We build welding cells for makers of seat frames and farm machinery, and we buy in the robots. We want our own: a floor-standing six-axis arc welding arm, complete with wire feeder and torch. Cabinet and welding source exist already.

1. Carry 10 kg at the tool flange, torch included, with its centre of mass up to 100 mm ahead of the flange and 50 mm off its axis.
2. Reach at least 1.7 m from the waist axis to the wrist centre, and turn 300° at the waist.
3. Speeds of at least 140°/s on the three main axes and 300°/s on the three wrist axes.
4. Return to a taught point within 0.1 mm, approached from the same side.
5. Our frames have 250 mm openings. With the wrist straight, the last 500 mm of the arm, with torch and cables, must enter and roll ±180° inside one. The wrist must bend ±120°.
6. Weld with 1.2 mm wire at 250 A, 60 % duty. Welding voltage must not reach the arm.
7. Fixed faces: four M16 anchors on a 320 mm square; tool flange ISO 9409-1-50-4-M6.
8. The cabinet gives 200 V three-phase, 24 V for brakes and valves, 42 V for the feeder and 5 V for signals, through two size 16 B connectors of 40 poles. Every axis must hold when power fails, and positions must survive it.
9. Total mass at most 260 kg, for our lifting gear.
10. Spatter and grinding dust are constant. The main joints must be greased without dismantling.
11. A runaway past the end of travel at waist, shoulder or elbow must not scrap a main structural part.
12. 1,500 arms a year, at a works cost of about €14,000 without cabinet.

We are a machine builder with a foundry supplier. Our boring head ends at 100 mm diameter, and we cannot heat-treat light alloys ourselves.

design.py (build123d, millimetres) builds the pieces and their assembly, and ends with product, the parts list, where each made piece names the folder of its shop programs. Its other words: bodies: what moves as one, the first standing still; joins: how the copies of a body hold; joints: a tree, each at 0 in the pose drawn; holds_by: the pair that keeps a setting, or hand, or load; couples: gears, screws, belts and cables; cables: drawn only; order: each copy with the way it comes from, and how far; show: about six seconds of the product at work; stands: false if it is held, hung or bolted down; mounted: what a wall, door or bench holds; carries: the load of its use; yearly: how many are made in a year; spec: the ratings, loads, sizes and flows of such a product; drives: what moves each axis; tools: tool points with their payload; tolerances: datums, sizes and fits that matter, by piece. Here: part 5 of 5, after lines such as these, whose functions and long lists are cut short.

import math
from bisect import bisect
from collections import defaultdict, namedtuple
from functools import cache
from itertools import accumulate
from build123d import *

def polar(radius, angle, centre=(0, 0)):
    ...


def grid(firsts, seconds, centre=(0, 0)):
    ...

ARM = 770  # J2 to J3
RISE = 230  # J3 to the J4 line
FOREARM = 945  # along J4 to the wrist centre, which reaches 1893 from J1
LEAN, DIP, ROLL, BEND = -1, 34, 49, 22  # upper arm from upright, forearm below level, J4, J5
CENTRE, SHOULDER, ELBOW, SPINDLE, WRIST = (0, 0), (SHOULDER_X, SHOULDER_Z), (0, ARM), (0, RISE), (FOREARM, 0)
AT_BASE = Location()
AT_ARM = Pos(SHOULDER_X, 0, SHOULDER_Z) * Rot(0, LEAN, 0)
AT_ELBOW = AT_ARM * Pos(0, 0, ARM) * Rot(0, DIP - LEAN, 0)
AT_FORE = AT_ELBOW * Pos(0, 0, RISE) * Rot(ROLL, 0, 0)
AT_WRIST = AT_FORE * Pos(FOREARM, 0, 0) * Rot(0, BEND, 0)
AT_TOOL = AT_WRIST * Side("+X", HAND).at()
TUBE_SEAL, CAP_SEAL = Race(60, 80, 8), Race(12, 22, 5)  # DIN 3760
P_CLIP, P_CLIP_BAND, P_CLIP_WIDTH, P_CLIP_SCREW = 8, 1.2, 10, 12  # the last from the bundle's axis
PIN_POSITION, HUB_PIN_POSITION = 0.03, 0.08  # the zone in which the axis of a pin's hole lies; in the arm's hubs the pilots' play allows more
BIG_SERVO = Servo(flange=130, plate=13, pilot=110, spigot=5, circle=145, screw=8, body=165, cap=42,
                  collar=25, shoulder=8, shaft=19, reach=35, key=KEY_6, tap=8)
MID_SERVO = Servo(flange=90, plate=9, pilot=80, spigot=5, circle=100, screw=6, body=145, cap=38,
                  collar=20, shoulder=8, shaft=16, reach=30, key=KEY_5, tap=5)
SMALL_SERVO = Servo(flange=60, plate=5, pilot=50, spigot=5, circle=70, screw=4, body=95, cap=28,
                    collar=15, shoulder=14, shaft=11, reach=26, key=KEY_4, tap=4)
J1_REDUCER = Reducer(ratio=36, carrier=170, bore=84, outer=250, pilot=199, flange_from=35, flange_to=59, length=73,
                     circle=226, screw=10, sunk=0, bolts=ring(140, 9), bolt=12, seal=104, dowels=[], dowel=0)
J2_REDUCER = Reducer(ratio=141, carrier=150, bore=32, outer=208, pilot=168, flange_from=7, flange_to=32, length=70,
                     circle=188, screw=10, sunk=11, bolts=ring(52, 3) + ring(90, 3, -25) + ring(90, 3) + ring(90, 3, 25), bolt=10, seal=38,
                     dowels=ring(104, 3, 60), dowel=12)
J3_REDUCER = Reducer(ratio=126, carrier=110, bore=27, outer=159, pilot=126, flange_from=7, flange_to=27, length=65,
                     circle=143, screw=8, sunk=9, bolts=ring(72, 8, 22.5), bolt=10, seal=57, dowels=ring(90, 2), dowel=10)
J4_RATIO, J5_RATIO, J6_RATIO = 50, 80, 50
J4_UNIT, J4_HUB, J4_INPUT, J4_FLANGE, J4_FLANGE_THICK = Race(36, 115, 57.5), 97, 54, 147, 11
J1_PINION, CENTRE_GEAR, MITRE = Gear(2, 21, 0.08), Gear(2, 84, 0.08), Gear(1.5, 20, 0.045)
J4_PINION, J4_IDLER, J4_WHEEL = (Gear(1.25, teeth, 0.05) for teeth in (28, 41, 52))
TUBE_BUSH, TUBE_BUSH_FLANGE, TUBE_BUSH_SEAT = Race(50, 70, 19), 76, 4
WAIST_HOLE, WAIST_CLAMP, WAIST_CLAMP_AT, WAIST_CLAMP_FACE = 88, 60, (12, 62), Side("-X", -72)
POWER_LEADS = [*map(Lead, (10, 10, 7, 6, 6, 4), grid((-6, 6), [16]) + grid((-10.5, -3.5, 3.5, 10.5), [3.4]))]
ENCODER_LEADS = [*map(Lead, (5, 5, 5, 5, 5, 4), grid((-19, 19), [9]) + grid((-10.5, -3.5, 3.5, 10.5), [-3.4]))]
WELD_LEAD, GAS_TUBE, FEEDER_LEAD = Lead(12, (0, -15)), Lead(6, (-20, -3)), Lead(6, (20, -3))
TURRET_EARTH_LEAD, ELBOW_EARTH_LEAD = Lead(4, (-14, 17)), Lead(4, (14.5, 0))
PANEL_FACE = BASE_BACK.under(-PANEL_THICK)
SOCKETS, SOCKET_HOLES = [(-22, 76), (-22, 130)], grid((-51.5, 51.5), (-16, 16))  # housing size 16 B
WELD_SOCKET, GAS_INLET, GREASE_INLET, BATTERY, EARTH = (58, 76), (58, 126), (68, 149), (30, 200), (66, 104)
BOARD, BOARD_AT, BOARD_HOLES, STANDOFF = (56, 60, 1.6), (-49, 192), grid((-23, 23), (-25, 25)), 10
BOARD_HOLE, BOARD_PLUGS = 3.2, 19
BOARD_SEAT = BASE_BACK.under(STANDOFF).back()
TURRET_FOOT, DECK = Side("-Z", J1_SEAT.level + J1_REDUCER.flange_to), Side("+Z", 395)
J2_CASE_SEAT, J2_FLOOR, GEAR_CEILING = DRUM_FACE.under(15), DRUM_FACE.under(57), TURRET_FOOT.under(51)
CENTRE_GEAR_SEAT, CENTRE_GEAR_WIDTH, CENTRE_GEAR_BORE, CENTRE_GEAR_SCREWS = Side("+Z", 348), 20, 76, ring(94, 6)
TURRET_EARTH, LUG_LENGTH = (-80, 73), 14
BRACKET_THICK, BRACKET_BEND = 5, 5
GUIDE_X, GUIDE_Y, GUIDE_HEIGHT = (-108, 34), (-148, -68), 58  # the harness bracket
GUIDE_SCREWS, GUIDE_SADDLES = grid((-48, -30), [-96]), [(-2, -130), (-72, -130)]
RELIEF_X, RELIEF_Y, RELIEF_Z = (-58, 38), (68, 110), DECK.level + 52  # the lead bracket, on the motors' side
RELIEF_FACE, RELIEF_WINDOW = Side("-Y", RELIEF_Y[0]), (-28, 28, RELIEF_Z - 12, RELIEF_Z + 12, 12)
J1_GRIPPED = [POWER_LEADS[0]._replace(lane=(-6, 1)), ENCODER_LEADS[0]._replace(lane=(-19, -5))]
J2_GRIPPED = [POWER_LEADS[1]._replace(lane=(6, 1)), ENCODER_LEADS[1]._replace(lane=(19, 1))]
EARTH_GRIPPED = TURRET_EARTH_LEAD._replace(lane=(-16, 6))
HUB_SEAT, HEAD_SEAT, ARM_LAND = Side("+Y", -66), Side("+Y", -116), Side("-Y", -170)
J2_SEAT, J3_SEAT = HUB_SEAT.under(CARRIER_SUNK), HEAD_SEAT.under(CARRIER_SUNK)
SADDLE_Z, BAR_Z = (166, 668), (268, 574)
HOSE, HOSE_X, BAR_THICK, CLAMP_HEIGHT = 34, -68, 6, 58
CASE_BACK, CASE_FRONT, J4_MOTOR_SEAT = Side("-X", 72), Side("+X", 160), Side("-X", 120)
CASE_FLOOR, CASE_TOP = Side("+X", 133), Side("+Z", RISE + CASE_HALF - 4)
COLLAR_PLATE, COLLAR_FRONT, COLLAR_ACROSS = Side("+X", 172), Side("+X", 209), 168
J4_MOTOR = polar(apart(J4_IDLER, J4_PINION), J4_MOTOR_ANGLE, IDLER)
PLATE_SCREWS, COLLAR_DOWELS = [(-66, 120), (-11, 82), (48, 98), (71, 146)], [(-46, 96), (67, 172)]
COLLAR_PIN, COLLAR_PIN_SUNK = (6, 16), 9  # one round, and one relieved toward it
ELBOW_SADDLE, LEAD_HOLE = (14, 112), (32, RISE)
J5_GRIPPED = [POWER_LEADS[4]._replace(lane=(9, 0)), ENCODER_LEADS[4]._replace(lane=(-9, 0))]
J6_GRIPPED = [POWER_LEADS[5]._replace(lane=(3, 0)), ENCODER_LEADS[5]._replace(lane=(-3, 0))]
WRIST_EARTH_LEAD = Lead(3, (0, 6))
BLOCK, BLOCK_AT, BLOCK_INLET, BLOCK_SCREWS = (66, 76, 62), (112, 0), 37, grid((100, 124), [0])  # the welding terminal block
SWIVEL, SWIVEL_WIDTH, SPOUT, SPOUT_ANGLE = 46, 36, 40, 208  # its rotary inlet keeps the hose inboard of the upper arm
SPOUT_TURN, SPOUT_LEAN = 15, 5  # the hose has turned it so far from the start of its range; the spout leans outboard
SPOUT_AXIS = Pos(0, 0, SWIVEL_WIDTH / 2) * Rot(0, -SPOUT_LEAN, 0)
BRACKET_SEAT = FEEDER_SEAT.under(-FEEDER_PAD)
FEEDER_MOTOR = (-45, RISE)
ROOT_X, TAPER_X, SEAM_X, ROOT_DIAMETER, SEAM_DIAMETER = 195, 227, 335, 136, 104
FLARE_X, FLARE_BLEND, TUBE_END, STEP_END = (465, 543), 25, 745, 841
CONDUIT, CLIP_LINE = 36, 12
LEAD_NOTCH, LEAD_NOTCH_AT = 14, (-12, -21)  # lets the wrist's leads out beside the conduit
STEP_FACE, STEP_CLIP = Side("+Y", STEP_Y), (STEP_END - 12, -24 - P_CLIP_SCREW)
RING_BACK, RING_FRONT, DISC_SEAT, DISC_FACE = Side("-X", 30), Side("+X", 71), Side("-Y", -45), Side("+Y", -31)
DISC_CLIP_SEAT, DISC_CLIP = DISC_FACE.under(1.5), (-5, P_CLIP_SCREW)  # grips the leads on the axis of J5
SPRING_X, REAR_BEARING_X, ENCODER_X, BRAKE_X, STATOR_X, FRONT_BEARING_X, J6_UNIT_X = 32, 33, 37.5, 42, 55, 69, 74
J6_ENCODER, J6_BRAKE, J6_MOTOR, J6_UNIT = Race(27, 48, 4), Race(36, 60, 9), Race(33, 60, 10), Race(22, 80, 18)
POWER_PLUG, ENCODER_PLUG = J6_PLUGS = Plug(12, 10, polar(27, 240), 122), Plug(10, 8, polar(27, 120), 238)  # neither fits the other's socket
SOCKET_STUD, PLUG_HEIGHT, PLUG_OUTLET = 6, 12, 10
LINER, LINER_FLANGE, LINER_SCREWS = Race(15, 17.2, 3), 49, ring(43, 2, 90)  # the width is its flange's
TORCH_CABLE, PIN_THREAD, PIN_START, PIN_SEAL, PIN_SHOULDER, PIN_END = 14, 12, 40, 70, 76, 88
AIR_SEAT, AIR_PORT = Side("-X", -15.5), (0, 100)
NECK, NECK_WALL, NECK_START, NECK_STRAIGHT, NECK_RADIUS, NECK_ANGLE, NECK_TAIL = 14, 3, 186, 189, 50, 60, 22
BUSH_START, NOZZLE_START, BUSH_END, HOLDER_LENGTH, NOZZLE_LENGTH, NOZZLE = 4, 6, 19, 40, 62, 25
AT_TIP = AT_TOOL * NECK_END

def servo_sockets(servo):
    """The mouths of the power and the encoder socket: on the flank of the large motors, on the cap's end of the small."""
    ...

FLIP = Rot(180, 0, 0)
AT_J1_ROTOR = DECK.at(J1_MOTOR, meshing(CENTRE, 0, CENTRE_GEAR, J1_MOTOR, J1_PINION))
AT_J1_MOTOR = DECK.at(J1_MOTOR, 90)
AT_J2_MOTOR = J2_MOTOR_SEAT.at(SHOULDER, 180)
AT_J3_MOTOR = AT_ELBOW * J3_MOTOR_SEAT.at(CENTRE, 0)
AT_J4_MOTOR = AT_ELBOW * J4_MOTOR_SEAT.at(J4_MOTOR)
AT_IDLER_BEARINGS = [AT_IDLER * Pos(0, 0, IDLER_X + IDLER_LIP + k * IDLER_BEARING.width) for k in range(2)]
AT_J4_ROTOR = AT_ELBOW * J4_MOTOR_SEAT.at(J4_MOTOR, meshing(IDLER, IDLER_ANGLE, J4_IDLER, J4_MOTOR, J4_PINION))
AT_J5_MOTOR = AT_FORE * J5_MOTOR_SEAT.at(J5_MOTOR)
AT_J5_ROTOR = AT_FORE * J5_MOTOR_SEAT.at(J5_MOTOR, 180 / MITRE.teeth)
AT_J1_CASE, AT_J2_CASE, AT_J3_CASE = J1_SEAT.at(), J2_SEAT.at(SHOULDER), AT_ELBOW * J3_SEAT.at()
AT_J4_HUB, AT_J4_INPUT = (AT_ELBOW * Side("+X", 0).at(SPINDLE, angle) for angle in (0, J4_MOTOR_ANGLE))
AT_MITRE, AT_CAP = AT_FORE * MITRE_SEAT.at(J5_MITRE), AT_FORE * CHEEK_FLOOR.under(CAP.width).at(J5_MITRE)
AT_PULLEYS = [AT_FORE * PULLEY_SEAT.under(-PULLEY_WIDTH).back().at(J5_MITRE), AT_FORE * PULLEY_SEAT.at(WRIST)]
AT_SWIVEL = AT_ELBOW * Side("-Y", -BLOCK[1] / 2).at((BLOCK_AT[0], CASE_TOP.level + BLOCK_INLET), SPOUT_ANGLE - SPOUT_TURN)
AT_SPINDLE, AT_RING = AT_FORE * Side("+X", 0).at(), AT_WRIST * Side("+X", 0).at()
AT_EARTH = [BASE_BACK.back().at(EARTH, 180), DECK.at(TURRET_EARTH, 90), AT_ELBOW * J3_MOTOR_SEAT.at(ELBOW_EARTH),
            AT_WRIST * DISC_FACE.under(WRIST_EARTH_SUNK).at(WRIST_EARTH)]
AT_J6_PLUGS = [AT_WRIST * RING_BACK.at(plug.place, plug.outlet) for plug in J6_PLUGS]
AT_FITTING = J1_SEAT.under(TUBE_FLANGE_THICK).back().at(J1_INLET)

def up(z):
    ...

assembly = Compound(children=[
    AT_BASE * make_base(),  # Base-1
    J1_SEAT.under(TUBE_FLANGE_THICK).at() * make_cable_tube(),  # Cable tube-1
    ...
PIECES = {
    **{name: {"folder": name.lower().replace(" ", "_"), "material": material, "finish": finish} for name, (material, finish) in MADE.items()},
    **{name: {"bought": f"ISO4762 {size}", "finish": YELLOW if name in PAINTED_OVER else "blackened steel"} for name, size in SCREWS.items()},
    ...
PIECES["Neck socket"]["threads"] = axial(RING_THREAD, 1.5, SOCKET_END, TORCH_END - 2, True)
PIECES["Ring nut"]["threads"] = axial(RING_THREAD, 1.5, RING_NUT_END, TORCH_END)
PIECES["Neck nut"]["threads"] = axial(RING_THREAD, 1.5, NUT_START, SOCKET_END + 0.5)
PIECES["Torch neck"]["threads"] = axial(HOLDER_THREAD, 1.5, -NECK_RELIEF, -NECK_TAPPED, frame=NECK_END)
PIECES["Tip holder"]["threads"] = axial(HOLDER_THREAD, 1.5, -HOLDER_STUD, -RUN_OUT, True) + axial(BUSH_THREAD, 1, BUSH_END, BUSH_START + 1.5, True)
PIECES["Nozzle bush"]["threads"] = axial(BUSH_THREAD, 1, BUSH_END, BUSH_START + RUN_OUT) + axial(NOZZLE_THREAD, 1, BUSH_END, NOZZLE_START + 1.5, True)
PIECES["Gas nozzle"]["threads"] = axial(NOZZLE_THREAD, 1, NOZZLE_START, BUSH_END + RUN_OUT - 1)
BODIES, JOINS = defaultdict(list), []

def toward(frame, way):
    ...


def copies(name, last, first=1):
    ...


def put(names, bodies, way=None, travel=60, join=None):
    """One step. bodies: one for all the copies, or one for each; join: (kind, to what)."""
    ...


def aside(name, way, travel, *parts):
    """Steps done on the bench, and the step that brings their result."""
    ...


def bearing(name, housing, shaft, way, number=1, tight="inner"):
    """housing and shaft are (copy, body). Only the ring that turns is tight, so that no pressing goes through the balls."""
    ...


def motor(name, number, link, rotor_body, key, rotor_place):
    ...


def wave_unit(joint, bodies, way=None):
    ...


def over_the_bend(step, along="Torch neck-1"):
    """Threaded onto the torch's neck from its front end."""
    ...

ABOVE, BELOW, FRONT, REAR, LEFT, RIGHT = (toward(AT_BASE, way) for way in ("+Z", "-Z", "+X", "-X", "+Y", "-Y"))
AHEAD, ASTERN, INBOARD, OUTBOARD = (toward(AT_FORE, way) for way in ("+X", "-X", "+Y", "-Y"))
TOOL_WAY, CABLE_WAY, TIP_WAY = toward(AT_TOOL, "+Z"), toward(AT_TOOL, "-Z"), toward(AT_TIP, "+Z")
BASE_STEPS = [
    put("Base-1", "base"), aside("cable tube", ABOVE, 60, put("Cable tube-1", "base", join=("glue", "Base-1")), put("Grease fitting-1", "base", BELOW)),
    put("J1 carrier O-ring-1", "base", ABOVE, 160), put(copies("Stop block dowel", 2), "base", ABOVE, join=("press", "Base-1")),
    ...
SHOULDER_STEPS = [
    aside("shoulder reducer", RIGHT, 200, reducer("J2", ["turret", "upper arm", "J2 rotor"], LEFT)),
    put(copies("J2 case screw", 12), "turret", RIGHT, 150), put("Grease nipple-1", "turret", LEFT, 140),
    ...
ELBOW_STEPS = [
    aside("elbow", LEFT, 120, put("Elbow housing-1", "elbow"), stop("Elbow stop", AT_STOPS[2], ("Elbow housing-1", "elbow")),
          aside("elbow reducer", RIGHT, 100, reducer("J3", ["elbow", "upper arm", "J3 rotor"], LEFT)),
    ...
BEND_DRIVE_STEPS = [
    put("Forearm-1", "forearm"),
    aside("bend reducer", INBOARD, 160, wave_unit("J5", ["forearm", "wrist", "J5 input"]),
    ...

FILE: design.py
# the idler turns freely to meet the roll gear's teeth; the motor comes last, and is turned on its pilot until its pinion enters
FOREARM_STEPS = [
    put("Roll seal-1", "elbow", AHEAD, join=("press", "Elbow housing-1")), put("Idler stud-1", "elbow", AHEAD, join=("press", "Elbow housing-1")),
    aside("idler", AHEAD, 60, put("Idler gear-1", "J4 idler"),
          *[bearing("Idler bearing", ("Idler gear-1", "J4 idler"), ("Idler stud-1", "elbow"), AHEAD, number, "outer") for number in (1, 2)]),
    put("Idler washer-1", "elbow", AHEAD), put("Idler screw-1", "elbow", AHEAD),
    aside("forearm", AHEAD, 120, *BEND_DRIVE_STEPS,
          put("Forearm root-1", "forearm", ASTERN), put(copies("Root screw", 8), "forearm", ASTERN, 170),
          wave_unit("J4", ["forearm", "elbow", "J4 input"], ASTERN), put(copies("J4 reducer screw", 24, 13), "forearm", ASTERN),
          put("Collar-1", "elbow", ASTERN), put(copies("J4 reducer screw", 12), "elbow", ASTERN),
          put("Roll gear-1", "J4 input", ASTERN), put(copies("Roll gear screw", 6), "J4 input", ASTERN)),
    put(copies("Long collar screw", 6), "elbow", ASTERN, 120), put(copies("Collar screw", 4), "elbow", AHEAD, 240),
    aside("roll motor", ASTERN, 120, motor("Wrist motor", 1, "elbow", "J4 rotor", "Gear key-1", AT_J4_ROTOR),
          *[put(f"Roll {part}-1", "J4 rotor", AHEAD) for part in ("pinion", "pinion washer", "pinion screw")]),
    put(copies("Roll motor screw", 4), "elbow", ASTERN, 160), put("Guard tube-1", "elbow", ASTERN, 180, ("glue", "Elbow housing-1")),
    put(["Grease nipple-3", "Grease plug-4"], "elbow", LEFT)]
# reader and brake are screwed in one by one; the finished rotor slides through both into its rear seat, and the stator housing over it.
# While the wave generator is pressed on, the shaft stands on a post through the wrist's back.
ROTOR_SHAFT = ("Rotor shaft-1", "J6 rotor")
WRIST_STEPS = [
    aside("wrist", INBOARD, 120, put("Wrist body-1", "wrist"), put("Stator dowel-1", "wrist", TOOL_WAY, join=("press", "Wrist body-1")),
          put("Small dowel-1", "wrist", OUTBOARD, join=("press", "Wrist body-1")),
          put("Wave washer-1", "wrist", TOOL_WAY), put("J6 encoder reader-1", "wrist", TOOL_WAY), put(copies("Reader screw", 2), "wrist", CABLE_WAY, 90),
          put(["J6 brake magnet-1", "J6 brake disc-1"], ["wrist", "J6 rotor"], TOOL_WAY), put(copies("Brake screw", 3), "wrist", CABLE_WAY, 90),
          aside("twist rotor", TOOL_WAY, 60, put(*ROTOR_SHAFT),
                put("J6 motor rotor-1", "J6 rotor", TOOL_WAY, join=("glue", "Rotor shaft-1")),
                put("J6 encoder ring-1", "J6 rotor", CABLE_WAY, join=("glue", "Rotor shaft-1")),
                bearing("Rotor bearing", ("Wrist body-1", "wrist"), ROTOR_SHAFT, CABLE_WAY),
                bearing("Rotor bearing", ("Stator housing-1", "wrist"), ROTOR_SHAFT, TOOL_WAY, 2)),
          aside("twist stator", TOOL_WAY, 60, put("Stator housing-1", "wrist"),
                put("J6 motor stator-1", "wrist", CABLE_WAY, join=("glue", "Stator housing-1")),
                put("J6 inner seal-1", "wrist", TOOL_WAY, join=("press", "Stator housing-1")), put("J6 case O-ring-1", "wrist", TOOL_WAY)),
          wave_unit("J6", ["wrist", "tool", "J6 rotor"], TOOL_WAY), put(copies("J6 reducer screw", 8), "wrist", TOOL_WAY),
          aside("tool flange", TOOL_WAY, 60, put("Tool flange-1", "tool"), put("Tool dowel-1", "tool", TOOL_WAY, join=("press", "Tool flange-1")),
                put("Flange seal-1", "tool", CABLE_WAY, join=("press", "Tool flange-1")), put("Flange O-ring-1", "tool", CABLE_WAY)),
          put(copies("Flange screw", 8), "tool", TOOL_WAY), put(["J6 socket-1", "J6 encoder socket-1"], "wrist", CABLE_WAY, 90),
          put("Cable liner-1", "wrist", CABLE_WAY, 140), put(copies("Liner screw", 2), "wrist", CABLE_WAY, 90)),
    put(copies("Wrist screw", 7) + ["Earth lug-4"], "wrist", INBOARD, 120), put("Earth screw-4", "wrist", INBOARD, 120),
    put(["J6 plug-1", "J6 encoder plug-1"], "wrist", CABLE_WAY, 80),
    *[put(copies(name, 2), ["forearm", "wrist"], INBOARD, 120) for name in ("Lead clip", "Lead clip washer", "Lead clip screw")]]
JOINS.append(["J6 wave generator-1", "Rotor shaft-1", "press"])
DRESS_STEPS = [
    put(copies("Blanking screw", 2), "elbow", toward(AT_ELBOW, "+Z")), put("Blanking screw-3", "elbow", RIGHT),
    put(copies("Blanking screw", 6, 4), "forearm", toward(AT_FORE, "+Z")),
    put("Cable cover-1", "upper arm", RIGHT), put(copies("Cable cover screw", 6), "upper arm", RIGHT),
    put(copies("Saddle", 4, 3), "upper arm", RIGHT), put(copies("Shield pillar", 4), "upper arm", RIGHT),
    put(copies("Lead shield", 2), "upper arm", RIGHT), put(copies("Shield screw", 4), "upper arm", RIGHT),
    put("Saddle-5", "elbow", AHEAD), put(copies("Saddle screw", 6, 5), "elbow", AHEAD),
    put(copies("Clamp bar", 2), "upper arm", RIGHT), put(copies("Clamp bar screw", 4), "upper arm", RIGHT),
    put(copies("Hose clamp", 2), "upper arm", RIGHT), put(copies("Hose clamp screw", 4), "upper arm", RIGHT),
    aside("waist bracket", BELOW, 120, put("Waist bracket-1", "base"), put("Waist cable clamp-1", "base", FRONT, join=("snap", "Waist bracket-1"))),
    put(copies("Waist bracket screw", 4), "base", BELOW),
    aside("connector panel", REAR, 60, put("Connector panel-1", "base"),
          put(copies("Cable socket", 2) + ["Battery box-1", "Welding socket-1", "Gas inlet-1", "Grease inlet-1"], "base", REAR),
          put(copies("Socket screw", 12), "base", REAR, 100),
          put(copies("Standoff", 4) + ["Welding socket nut-1", "Gas inlet nut-1", "Grease inlet nut-1", "Earth lug-1"], "base", FRONT),
          put("Earth screw-1", "base", FRONT), put("Backup board-1", "base", FRONT), put(copies("Board screw", 4), "base", FRONT)),
    put(copies("Panel screw", 6), "base", REAR, 100)]
WELDING_STEPS = [
    put("Feeder bracket-1", "elbow", ASTERN), put(copies("Feeder bracket screw", 4), "elbow", ASTERN, 220),
    put("Lead grommet-1", "elbow", LEFT, join=("snap", "Feeder bracket-1")),
    aside("feeder", RIGHT, 260, put(["Feeder drive-1", "Feed plate-1"], "elbow"), put("Feeder pad-1", "elbow", LEFT, 120)),
    *[put(copies(name, 4), "elbow", LEFT, 120) for name in ("Feeder bush", "Feeder washer", "Feeder screw")],
    put(["Terminal block-1", "Hose swivel-1"], ["elbow", "hose swivel"], toward(AT_ELBOW, "+Z")),
    put(copies("Terminal block screw", 2), "elbow", toward(AT_ELBOW, "+Z"), 90),
    put("Insulator-1", "tool", TOOL_WAY),
    aside("torch mount", TOOL_WAY, 60, put("Torch mount-1", "tool"), put("Tool dowel-2", "tool", CABLE_WAY, join=("press", "Torch mount-1"))),
    *[put(copies(name, 4), "tool", TOOL_WAY, 80) for name in ("Tool bush", "Tool washer", "Tool screw")],
    put("Torch dowel-1", "tool", TOOL_WAY, join=("press", "Torch mount-1")),
    aside("torch", TOOL_WAY, 60, put("Torch body-1", "tool"), put("Clamp ring-1", "tool", TOOL_WAY, 110),
          aside("neck socket", CABLE_WAY, 150, put("Neck socket-1", "tool"), put("Socket key-1", "tool", toward(AT_TOOL, "+X")),
                put("Torch dowel-2", "tool", TOOL_WAY, join=("press", "Neck socket-1"))),
          put("Ring nut-1", "tool", TOOL_WAY), put("Neck O-ring-1", "tool", TOOL_WAY),
          aside("cable end", CABLE_WAY, 70, put("Power pin-1", "tool"), put("Power pin O-ring-1", "tool", TOOL_WAY))),
    put(copies("Clamp ring screw", 4), "tool", TOOL_WAY, 170), put("Air elbow-1", "tool", toward(AT_TOOL, "-X")),
    aside("neck", TOOL_WAY, 60, put("Torch neck-1", "tool"),
          put("Neck cone-1", "tool", CABLE_WAY, join=("solder", "Torch neck-1")),  # silver braze, by torch
          [{"group": "neck nut", "steps": put("Neck nut-1", "tool") + put("Nose sleeve-1", "tool", TOOL_WAY, join=("glue", "Neck nut-1"))}],
          over_the_bend([{"put": ["@neck nut"]}]), over_the_bend(put("Neck sleeve-1", "tool")),
          over_the_bend(put("Nose ring-1", "tool", join=("glue", "Nose sleeve-1")), "Neck sleeve-1"),
          put("Tip holder-1", "tool", TIP_WAY), put("Contact tip-1", "tool", TIP_WAY),
          put("Nozzle bush-1", "tool", TIP_WAY, 80), put("Gas nozzle-1", "tool", TIP_WAY, 80))]

# ---------------------------------------------------------------- joints
# Ranges from the reference pose (upper arm upright, forearm square to it): J1 340, J2 250, J4 400, J5 280, J6 900 degrees.
# The controller ends every range; the urethane stops of J1, J2 and J3 lie beyond it, and are met only in a runaway.


def hinge(name, on, moves, frame, way, ends=None, drawn_at=0):
    joint = {"name": name, "type": "hinge", "on": on, "moves": moves, "at": list(frame.position), "axis": toward(frame, way)}
    return {**joint, "range": [end - drawn_at for end in ends]} if ends else joint


def shaft_hinge(body, on, place, axis):
    return {**hinge(body, on, body, place, "+Z"), "axis": axis}


def geared(follows, drive, pinion, wheel, between):
    return {"follows": follows, "drive": drive, "ratio": -wheel.teeth / pinion.teeth, "between": between}


def reduced(follows, drive, ratio, between):
    return {"follows": follows, "drive": drive, "ratio": ratio, "between": between, "unit": True}


def belted(follows, drive, between, belt):
    return {"follows": follows, "drive": drive, "between": between, "belt": belt}


def drive(joint, name, number, rated, peak, speed):
    return {"joint": joint, "by": [f"{name} stator-{number}", f"{name} rotor-{number}"], "rated": rated, "peak": peak, "speed": speed, "brake": True}


# ---------------------------------------------------------------- cables
def via(body, frame, point, direction, across=(1, 0, 0)):
    """A station of a route; the leads of a bundle lie side by side in its plane."""
    return body, Plane(frame * Plane(point, across, direction).location)


def cable(diameter, finish, *legs):
    """Each leg is (lane, stations)."""
    return {"d": diameter, "finish": finish, "through": [[body, list(plane.from_local_coords(lane)), list(plane.z_dir)]
                                                          for lane, stations in legs for body, plane in stations]}


def plugged(body, motor_place, servo, socket):
    return CENTRE, [(body, Plane(motor_place * servo_sockets(servo)[socket].location * FLIP))]


X, Y, Z = Vector(1, 0, 0), Vector(0, 1, 0), Vector(0, 0, 1)
TUBE_TOP, GUIDE_Z = GEAR_CEILING.level + TUBE_SEAL.width + TUBE_BUSH.width - 4, DECK.level + BRACKET_THICK + HOSE / 2
SLEEVE_Y, HOSE_Y = ARM_LAND.level - HOSE / 2, ARM_LAND.level - BAR_THICK - CLAMP_HEIGHT / 2
# from the waist clamp to the turret's saddles and clamp the leads lie free; the tube only guides them
THROUGH_WAIST = [*[via("base", AT_BASE, WAIST_CLAMP_FACE.under(x).point(WAIST_CLAMP_AT), X, -Z) for x in (-2, BRACKET_THICK + 2)],
                 via("base", AT_BASE, (0, 0, 130), Z), via("turret", AT_BASE, (0, 0, TUBE_TOP), Z)]
RELIEF = [via("turret", AT_BASE, RELIEF_FACE.under(y).point((0, RELIEF_Z)), Y) for y in (-2, BRACKET_THICK + 2)]
WINDOW = [via("turret", AT_BASE, (GUIDE_SADDLES[0][0], GUIDE_Y[1], GUIDE_Z + 14), (0, -1, -0.15))]
GUIDE = [via("turret", AT_BASE, (x, y + 13, GUIDE_Z), -Y) for x, y in GUIDE_SADDLES]
TO_HOSE = [via("turret", AT_BASE, (-42, GUIDE_Y[1], GUIDE_Z + 15), (-0.6, -0.8, -0.15), (0.8, -0.6, 0)), GUIDE[1]]
SHOULDER_LOOP = [GUIDE[0], via("turret", AT_BASE, (GUIDE_SADDLES[0][0], -145, GUIDE_Z), -Y),
                 via("turret", AT_BASE, (92, -258, 470), (0.75, 0, 0.66), (0, 1, 0)),
                 via("upper arm", AT_ARM, (0, SLEEVE_Y, SADDLE_Z[0] - 14), Z), via("upper arm", AT_ARM, (0, SLEEVE_Y, SADDLE_Z[0] + 16), Z)]
UPPER_SADDLE = [via("upper arm", AT_ARM, (0, SLEEVE_Y, SADDLE_Z[1] + z), Z) for z in (-16, 16)]
UP_THE_ARM = [via("upper arm", AT_ARM, (0, ARM_LAND.level + 10, z), Z) for z in (BAR_Z[0] - 14, BAR_Z[1] + 12)] + UPPER_SADDLE
TO_SLEEVE = [via("upper arm", AT_ARM, (-3, -202, 728), (0.5, -0.8, 1), (1, 2.4, 0))]
ELBOW_LOOP = [via("upper arm", AT_ARM, (14, -212, 740), (1, -0.2, 0.2), (0, 1, 0)),
              via("elbow", AT_ELBOW, (196, -150, 50), (0.35, 0.9, 0.35), (0.9, -0.35, 0)),
              *[via("elbow", AT_ELBOW, (COLLAR_PLATE.level + HOSE / 2, ELBOW_SADDLE[0] + y, ELBOW_SADDLE[1]), Y) for y in (-14, 18)]]
TRUNK = THROUGH_WAIST + WINDOW + SHOULDER_LOOP + UP_THE_ARM + TO_SLEEVE + ELBOW_LOOP
UNDER_CASE = [via("elbow", AT_ELBOW, (172, 100, 62), (-0.5, 0.4, -0.75), (0.75, 0, -0.5))]
BESIDE_CASE = [via("elbow", AT_ELBOW, (140, 108, 135), -X, Y)]
INTO_SPINDLE = [via("elbow", AT_ELBOW, (LEAD_HOLE[0], BRACKET_SEAT.level + 4, RISE), -Y, Z)]
# the ties that bundle the leads inside the forearm are not drawn
ALONG_FOREARM = [via("elbow", AT_ELBOW, (CASE_BACK.level + 2, 0, RISE), X, Y), via("forearm", AT_FORE, (FLARE_X[0], 0, 0), X, -Z)]
OUT_OF_FOREARM = [via("forearm", AT_FORE, (TUBE_END - 8, 0, 0), X, -Z)]
INTO_WRIST = [via("wrist", AT_WRIST, (RING_BACK.level - LINER.width, 0, 0), X, Y)]
IN_CLIPS = [[via(body, frame, seat.under(-P_CLIP / 2 - P_CLIP_BAND).point((x + end * P_CLIP_WIDTH / 2, z + way * P_CLIP_SCREW)), X, Y) for end in (-1, 1)]
            for body, frame, seat, (x, z), way in (("forearm", AT_FORE, STEP_FACE, STEP_CLIP, 1), ("wrist", AT_WRIST, DISC_CLIP_SEAT, DISC_CLIP, -1))]
# from clip to clip the wrist's three leads bow freely between cheek and conduit, long enough for bends of four diameters at both ends of J5
WRIST_LOOP = [via("forearm", AT_FORE, (FOREARM + x, y, z), way, Y)
              for x, y, z, way in ((-87, -25, 1, (0, -0.2, 1)), (-84, -28, 30, (0.2, 0, 1)), (-59, -28, 51, X), (-33, -27, 28, (0.25, 0, -1)))]
TO_WRIST = [*[via("forearm", AT_FORE, (TUBE_END + x, *LEAD_NOTCH_AT), X, Y) for x in (-10, 2)], *IN_CLIPS[0], *WRIST_LOOP, *IN_CLIPS[1]]
# one loose turn in the forearm gives out the 35 that the torch cable needs to bow at a radius of 45 when J5 is fully bent
SLACK_TURN = [via("forearm", AT_FORE, (SEAM_X, 0, 0), X, Y),
              *[via("forearm", AT_FORE * Rot(90 * k, 0, 0), (410 + 58 * k, -21, 0), (1, 0, -0.57), Y) for k in range(5)]]
# 700 of hose hang between saddle and lower clamp, which keeps its bends over three diameters through the whole of J2;
# 750 arch from the upper clamp to the terminal block, which does the same for J3
HOSE_ROUTE = [GUIDE[1], via("turret", AT_BASE, (GUIDE_SADDLES[1][0], -145, GUIDE_Z), -Y),
              via("turret", AT_BASE, (28, -342, 422), (0.75, -0.5, 0.4), Y), via("turret", AT_BASE, (122, -361, 512), (0.5, 0.25, 0.85), Y),
              via("upper arm", AT_ARM, (-22, -256, 127), (-0.5, 0.7, 0.55), Y),
              *[via("upper arm", AT_ARM, (HOSE_X, HOSE_Y, z), Z) for z in (BAR_Z[0] - 15, BAR_Z[1] + 15)],
              via("upper arm", AT_ARM, (-28, -271, 738), (0.35, -0.7, 0.65), Y), via("upper arm", AT_ARM, (32, -312, 872), (0.45, 0.1, 0.9), Y),
              via("upper arm", AT_ARM, (84, -215, 998), (0.2, 0.9, 0.4)), via("hose swivel", AT_SWIVEL * SPOUT_AXIS, (SPOUT, 0, 0), -X, Y)]


def motor_leads(socket, finish, leads):
    """The six leads from one socket of the panel: 0 for power and brakes, 1 for the encoders."""
    row = 1 - 2 * socket
    panel = [via("base", AT_BASE, PANEL_FACE.under(18).point(SOCKETS[socket]), X, Y)]
    lanes = [lead.lane for lead in leads]
    routes = [
        [(lanes[0], THROUGH_WAIST), (J1_GRIPPED[socket].lane, RELIEF),
         (CENTRE, [via("turret", AT_BASE, (-56 - 6 * socket, 145 - 20 * socket, 490 + 22 * socket), (-1, 0, 1 + 0.6 * socket), Y)]),
         plugged("turret", AT_J1_MOTOR, BIG_SERVO, socket)],
        [(lanes[1], THROUGH_WAIST), (J2_GRIPPED[socket].lane, RELIEF),
         (CENTRE, [via("turret", AT_BASE, (10 + 12 * socket, 142 + 42 * socket, 484 - 6 * socket), (0.1, 0.65, 0.75))]),
         plugged("turret", AT_J2_MOTOR, BIG_SERVO, socket)],
        [(lanes[2], TRUNK + UNDER_CASE), plugged("elbow", AT_J3_MOTOR, MID_SERVO, socket)],
        [(lanes[3], TRUNK + BESIDE_CASE), (CENTRE, [via("elbow", AT_ELBOW, (-10, 100, J4_MOTOR[1] + 10 * row), -X, Y),
                                                    via("elbow", AT_ELBOW, (-46, 66, J4_MOTOR[1] + 10 * row), -Y)]),
         plugged("elbow", AT_J4_MOTOR, SMALL_SERVO, socket)],
        [(lanes[4], TRUNK + BESIDE_CASE), (J5_GRIPPED[socket].lane, INTO_SPINDLE), (polar(11, 60 * row), ALONG_FOREARM),
         plugged("forearm", AT_J5_MOTOR, SMALL_SERVO, socket)],
        [(lanes[5], TRUNK + BESIDE_CASE), (J6_GRIPPED[socket].lane, INTO_SPINDLE), (polar(11, 22 * row), ALONG_FOREARM),
         ((0.35, -2 * row), TO_WRIST), (CENTRE, [via("wrist", AT_WRIST, (13, -24.5, -5.5 * row), (1, 0.4, -0.8 * row), Y),
                                                 via("wrist", AT_J6_PLUGS[socket], (PLUG_OUTLET, 0, PLUG_HEIGHT), -X, Y)])]]
    return [cable(lead.d, finish, ((27.5 - 11 * k, 0), panel), *route) for k, (lead, route) in enumerate(zip(leads, routes))]


def pigtails(socket, diameter, lanes, *way, finish="white plastic"):
    """Wires from one of the wrist's sockets along its drilling, through points (radius, x), to a part of the J6 drive."""
    place = Vector(0, *J6_PLUGS[socket].place)
    stations = [via("wrist", AT_WRIST, place.normalized() * radius + X * x, X, place.cross(X))
                for radius, x in ((way[0][0], RING_BACK.level + SOCKET_STUD), *way)]
    return [cable(diameter, finish, ((lane, 0), stations)) for lane in lanes]


def from_panel(point, depth):
    return CENTRE, [via("base", AT_BASE, PANEL_FACE.under(depth).point(point), X, Y)]


RUBBER, GREEN_YELLOW = "black rubber", "#8cc63f plastic"
BOARD_TOP = BOARD_SEAT.under(-BOARD[2])
CABLES = [
    *motor_leads(0, RUBBER, POWER_LEADS), *motor_leads(1, "dark grey plastic", ENCODER_LEADS),
    *pigtails(0, 1, (-1.2, 0, 1.2), *grid([J6_BRAKE.outer / 2 - 2], (BRAKE_X, BRAKE_X + J6_BRAKE.width - 2)), (J6_MOTOR.outer / 2 - 3, STATOR_X - 1)),
    *pigtails(0, 1, (-0.6, 0.6), (J6_BRAKE.outer / 2 - 4.5, BRAKE_X)), *pigtails(1, 2, [0], (J6_ENCODER.outer / 2 + 1, ENCODER_X + 3)),
    *pigtails(0, 1, [0], (J6_MOTOR.outer / 2 - 0.8, STATOR_X), finish=GREEN_YELLOW),  # earths the stator's iron
    cable(HOSE, "black fabric", (CENTRE, SHOULDER_LOOP)), cable(HOSE, "black fabric", (CENTRE, UPPER_SADDLE)),  # sleeves round the leads
    cable(HOSE, "#6b6660 plastic", (CENTRE, ELBOW_LOOP)),
    cable(3, "red plastic", from_panel(BATTERY, 0), (CENTRE, [via("base", AT_BASE, (-160, 0, BATTERY[1]), -Y),  # cells to board
                                                              via("base", AT_BASE, BOARD_TOP.point((BOARD_AT[0] + BOARD_PLUGS, BOARD_AT[1])), -X, Y)])),
    cable(4, "red plastic", from_panel((BOARD_AT[0], SOCKETS[1][1] + 10), 18),  # board to the encoder leads
          (CENTRE, [via("base", AT_BASE, (-156, BOARD_AT[0] - 9, 166), (0, -0.3, 1)),
                    via("base", AT_BASE, BOARD_TOP.point((BOARD_AT[0] - BOARD_PLUGS, BOARD_AT[1])), -X, Y)])),
    cable(4, GREEN_YELLOW, from_panel((SOCKETS[0][0] + 20, SOCKETS[0][1] + 11), 18),  # protective earth
          (CENTRE, [via("base", AT_BASE, (-164, 16, 95), (0, 0.9, 0.45)), via("base", AT_EARTH[0], (LUG_LENGTH, 0, 3), -X, Y)])),
    cable(TURRET_EARTH_LEAD.d, GREEN_YELLOW, from_panel((SOCKETS[0][0], SOCKETS[0][1] + 11), 18), (TURRET_EARTH_LEAD.lane, THROUGH_WAIST),
          (EARTH_GRIPPED.lane, RELIEF),
          (CENTRE, [via("turret", AT_BASE, (-48, 116, 416), (-1, 0, -0.4), Y), via("turret", AT_EARTH[1], (LUG_LENGTH, 0, 3), (-1, 0, -0.2), Y)])),
    cable(ELBOW_EARTH_LEAD.d, GREEN_YELLOW, from_panel((SOCKETS[0][0] + 10, SOCKETS[0][1] + 11), 18), (ELBOW_EARTH_LEAD.lane, TRUNK + UNDER_CASE),
          (CENTRE, [via("elbow", AT_EARTH[2], (LUG_LENGTH, 0, 3), (-1, 0, -0.2), Y)])),
    cable(WRIST_EARTH_LEAD.d, GREEN_YELLOW,
          (CENTRE, [via("elbow", AT_EARTH[2], (LUG_LENGTH, 0, 3), (1, 0, 0.3), Y),
                    via("elbow", AT_ELBOW, (76, 30, 0), (0, 0.6, 0.8)), via("elbow", AT_ELBOW, (44, 96, 170), Z)]),
          (WRIST_EARTH_LEAD.lane, INTO_SPINDLE), ((10, 0), ALONG_FOREARM), ((-2.5, 0), TO_WRIST),
          (CENTRE, [via("wrist", AT_WRIST, (21, -30, -9), (0.5, 0, -0.85)), via("wrist", AT_WRIST, (21, -30.5, -24.5), (-0.5, 0, -0.85)),
                    via("wrist", AT_EARTH[3], (LUG_LENGTH, 0, 3), -X, Y)])),
    cable(WELD_LEAD.d, RUBBER, from_panel(WELD_SOCKET, 22), (WELD_LEAD.lane, THROUGH_WAIST), ((0, 3), TO_HOSE)),  # welding current, 35 mm2
    cable(GAS_TUBE.d, "blue plastic", from_panel(GAS_INLET, 22), (GAS_TUBE.lane, THROUGH_WAIST), ((-8, -5), TO_HOSE)),  # gas
    cable(6, "white plastic", from_panel(GREASE_INLET, 22), (CENTRE, [via("base", AT_FITTING, (0, 0, 14), -Z)])),  # grease for J1
    cable(FEEDER_LEAD.d, RUBBER, from_panel((SOCKETS[1][0], SOCKETS[1][1] - 10), 18),  # feeder motor and gas valve
          (FEEDER_LEAD.lane, THROUGH_WAIST), ((8, -5), TO_HOSE)),
    cable(HOSE, RUBBER, (CENTRE, HOSE_ROUTE)),  # these three run on inside this hose to the terminal block
    cable(14, RUBBER, (CENTRE, [via("elbow", AT_ELBOW, (BLOCK_AT[0] - BLOCK[0] / 2 + 1, 0, CASE_TOP.level + 16), -X, Y),  # block to feeder
                                via("elbow", AT_ELBOW, (FEEDER_MOTOR[0] + 72, 0, RISE + 15), -Z)])),
    cable(6, RUBBER, (CENTRE, [via("elbow", AT_ELBOW, (BLOCK_AT[0] - BLOCK[0] / 2 + 1, 20, CASE_TOP.level + 8), -X, Y),  # gas valve to feeder
                               via("elbow", AT_ELBOW, (FEEDER_MOTOR[0] + 92, 0, RISE + 12), -Z)])),
    cable(6, RUBBER, (CENTRE, [via("elbow", AT_ELBOW, (BLOCK_AT[0], BLOCK[1] / 2 - 1, CASE_TOP.level + 16), Y),  # block to the feeder's motor
                               via("elbow", AT_ELBOW, (FEEDER_MOTOR[0], 125, RISE + 30), -Z)])),
    cable(12, "#1a1a8c plastic", (CENTRE, [via("elbow", AT_ELBOW, (FEEDER_MOTOR[0] - 92, 0, RISE), -X, Y),  # wire conduit, toward the drum
                                           via("elbow", AT_ELBOW, (-420, 0, 170), (-1, 0, -0.35), Y)])),
    # the torch cable brings current, wire and gas; held at the feeder and by its pin, it lies free between them so that it can twist
    cable(TORCH_CABLE, RUBBER, (CENTRE, [via("elbow", AT_ELBOW, (FEEDER_MOTOR[0] + 100, 0, RISE), X, Y), *SLACK_TURN, *OUT_OF_FOREARM,
                                         *INTO_WRIST, via("tool", AT_TOOL, (0, 0, PIN_START), Z)])),

    cable(4, "steel", (CENTRE, [*[via("tool", AT_TOOL, (0, 0, z), Z) for z in (PIN_START, NECK_START + NECK_STRAIGHT)],  # the wire's liner
                                *[via("tool", AT_TIP, (0, 0, z), Z) for z in (-NECK_TAIL, HOLDER_LENGTH - 8)]])),
    cable(CONDUIT, RUBBER, (CENTRE, OUT_OF_FOREARM + INTO_WRIST))]  # a hollow, slit bellows that stretches with the cable

# ---------------------------------------------------------------- at work
AXES = ("J1", "J2", "J3", "J4", "J5", "J6")
APPROACH, RETRACT = (-22, 7.4, -19.7, -21.5, 36, 9.1), (18, 26.7, -42.1, -36.2, 25.2, 55.1)
SEAM = [(-22, 12.1, -10.3, -15.9, 23.8, 0.1), (-11.4, 7.4, -5.1, -17, 18.7, 10.1), (0, 5.8, -3.3, -20.2, 13.9, 22.8),
        (11.4, 7.4, -5.1, -25.8, 10, 37.8), (22, 12.1, -10.3, -33.5, 7.7, 54), (18, 29.9, -33.3, -32.8, 13.5, 50.6)]
NOZZLE_CLEANER, HOME = (150, -20, -10, -ROLL, 50, 170), (0,) * 6


def move(angles, seconds, **more):
    return {"move": dict(zip(AXES, angles)), "seconds": seconds, **more}


def pin_holes(side, points, diameter, position=PIN_POSITION):
    return [{"at": list(side.under(diameter / 2).point(p)), "d": diameter, "size": "H7", "position": position} for p in points]


product = {
    "name": "Six-axis arc welding robot",
    "yearly": 1500,
    "pieces": PIECES,
    "bodies": BODIES,
    "joins": JOINS,
    "joints": [
        hinge("J1", "base", "turret", TURRET_FOOT.back().at(), "+Z", (-170, 170)),
        hinge("J2", "turret", "upper arm", AT_J2_CASE, "+Z", (-90, 160), LEAN),
        hinge("J3", "upper arm", "elbow", AT_J3_CASE, "+Z", (-205, 70), DIP - LEAN),
        hinge("J4", "elbow", "forearm", AT_SPINDLE * up(ROOT_X - J4_FLANGE_THICK), "+Z", (-200, 200), ROLL),
        hinge("J5", "forearm", "wrist", AT_WRIST, "+Y", (-140, 140), BEND),
        hinge("J6", "wrist", "tool", AT_TOOL, "+Z", (-450, 450)),
        shaft_hinge("centre gear", "turret", CENTRE_GEAR_SEAT.at(), ABOVE), shaft_hinge("J1 rotor", "turret", AT_J1_ROTOR, ABOVE),
        shaft_hinge("J2 rotor", "turret", AT_J2_MOTOR, LEFT), shaft_hinge("J3 rotor", "elbow", AT_J3_MOTOR, LEFT),
        shaft_hinge("J4 input", "elbow", AT_J4_INPUT * up(ROOT_X), AHEAD), shaft_hinge("J4 rotor", "elbow", AT_J4_ROTOR, AHEAD),
        {**hinge("hose swivel", "elbow", "hose swivel", AT_SWIVEL, "-Z", (0, 235), SPOUT_TURN), "holds_by": "load"},  # the hose turns it
        shaft_hinge("J4 idler", "elbow", AT_IDLER_BEARINGS[1], AHEAD), shaft_hinge("J5 input", "forearm", AT_PULLEYS[1], INBOARD),
        shaft_hinge("mitre shaft", "forearm", AT_MITRE, INBOARD), shaft_hinge("J5 rotor", "forearm", AT_J5_ROTOR, ASTERN),
        shaft_hinge("J6 rotor", "wrist", AT_RING * up(STATOR_X), TOOL_WAY)],
    "couples": [
        reduced("centre gear", "J1", -J1_REDUCER.ratio, ["J1 reducer input-1", "J1 reducer carrier-1"]),
        geared("J1 rotor", "centre gear", J1_PINION, CENTRE_GEAR, ["Waist pinion-1", "Centre gear-1"]),
        reduced("J2 rotor", "J2", J2_REDUCER.ratio, ["J2 reducer input-1", "J2 reducer carrier-1"]),
        reduced("J3 rotor", "J3", -J3_REDUCER.ratio, ["J3 reducer input-1", "J3 reducer carrier-1"]),
        reduced("J4 input", "J4", J4_RATIO + 1, ["J4 wave generator-1", "J4 circular spline-1"]),
        geared("J4 idler", "J4 input", J4_IDLER, J4_WHEEL, ["Idler gear-1", "Roll gear-1"]),
        geared("J4 rotor", "J4 idler", J4_PINION, J4_IDLER, ["Roll pinion-1", "Idler gear-1"]),
        reduced("J5 input", "J5", -J5_RATIO, ["J5 wave generator-1", "J5 flexspline-1"]),
        belted("mitre shaft", "J5 input", ["Drive pulley-1", "Drive pulley-2"], "Bend belt-1"),
        geared("J5 rotor", "mitre shaft", MITRE, MITRE, ["Mitre gear-1", "Mitre gear-2"]),
        reduced("J6 rotor", "J6", -J6_RATIO, ["J6 wave generator-1", "J6 flexspline-1"])],
    "drives": [  # the lower of what motor and gearing give and what the reducer bears
        drive("J1", "Main motor", 1, 980, 2450, 165), drive("J2", "Main motor", 2, 1000, 2500, 165),
        drive("J3", "Elbow motor", 1, 400, 1000, 175), drive("J4", "Wrist motor", 1, 60, 110, 350),
        drive("J5", "Wrist motor", 2, 40, 65, 340), drive("J6", "J6 motor", 1, 11, 23, 520)],
    "tools": [{"on": "Tool flange-1", "at": list(AT_TOOL.position), "payload_kg": 10}],
    # Rails, all from the cabinet, whose two-channel stop circuit drops the amplifiers' contactors and the brake supply:
    #   200 V three-phase, one amplifier channel a motor, by Cable socket-1 and the six black leads:
    #       J1, J2 10 A (30 peak, 2.5 mm2); J3 5 A (15 peak, 1 mm2); J4, J5 2 A (3.6 peak, 0.5 mm2); J6 1.2 A (3.5 peak, 0.25 mm2)
    #       of the socket's 40 poles the phases take 24 (two each on J1 and J2), the brakes 12 and earth 4 beside its own contact
    #   protective earth by Cable socket-1 to the lugs on panel, turret, elbow and wrist, and by a core of each black lead
    #       to its motor's frame, which earths the forearm
    #   24 V, 3.5 A from the brake output to the six brakes, by a pair in each black lead; to be checked against the brakes ordered
    #   5 V, 1.2 A and serial data for the six encoders, by Cable socket-2 and the six grey leads
    #   6 V, 1 mA from Battery box-1 through Backup board-1 into the grey leads: keeps the counts while the cabinet is off;
    #       the cells are changed with the cabinet on
    #   42 V, 4 A for the feeder's motor and 24 V, 0.3 A for the gas valve, by Cable socket-2 and the welding hose
    #   welding current, 250 A at 60 % duty, by Welding socket-1, hose, Terminal block-1, feeder and torch cable; it returns through the work
    "cables": CABLES,
    "order": sum(BASE_STEPS + SHOULDER_STEPS + ELBOW_STEPS + FOREARM_STEPS + WRIST_STEPS + DRESS_STEPS + WELDING_STEPS, []),
    "show": [move(APPROACH, 0.7), move(SEAM[0], 0.4), *[move(angles, 0.45, steady=True) for angles in SEAM[1:]],
             move(RETRACT, 0.4), move(NOZZLE_CLEANER, 1.4), move(HOME, 1.5)],
    "tolerances": {  # the pin holes of each joint face are reamed in one set-up
        "Upper arm": {"features": pin_holes(J2_SEAT, J2_REDUCER.dowels, J2_REDUCER.dowel, HUB_PIN_POSITION)
                      + pin_holes(J3_SEAT, [(x, ARM + z) for x, z in J3_REDUCER.dowels], J3_REDUCER.dowel, HUB_PIN_POSITION)},
        "Elbow housing": {"features": pin_holes(CASE_FRONT, COLLAR_DOWELS, COLLAR_PIN[0])},
        "Collar": {"features": pin_holes(CASE_FRONT.back(), COLLAR_DOWELS, COLLAR_PIN[0])}},
    "stands": False,
    "mounted": ["Base-1"],
    "carries": [{"on": ["Tool flange-1"], "newtons": 98}],  # the rated payload
    "spec": {"grams": 228000,
             "volts": 200, "mates": [["Tool flange-1", "PCD 50"], ["Base-1", "holes 320"]],
             "flows": [{"of": "argon", "bar": 0.2, "bore": 2, "in": list((AT_TOOL * Pos(0, 4, AIR_PORT[1] + 10)).position),
                        "out": list((AT_TIP * Pos(5.5, 0, NOZZLE_LENGTH - 3)).position)}]},
}
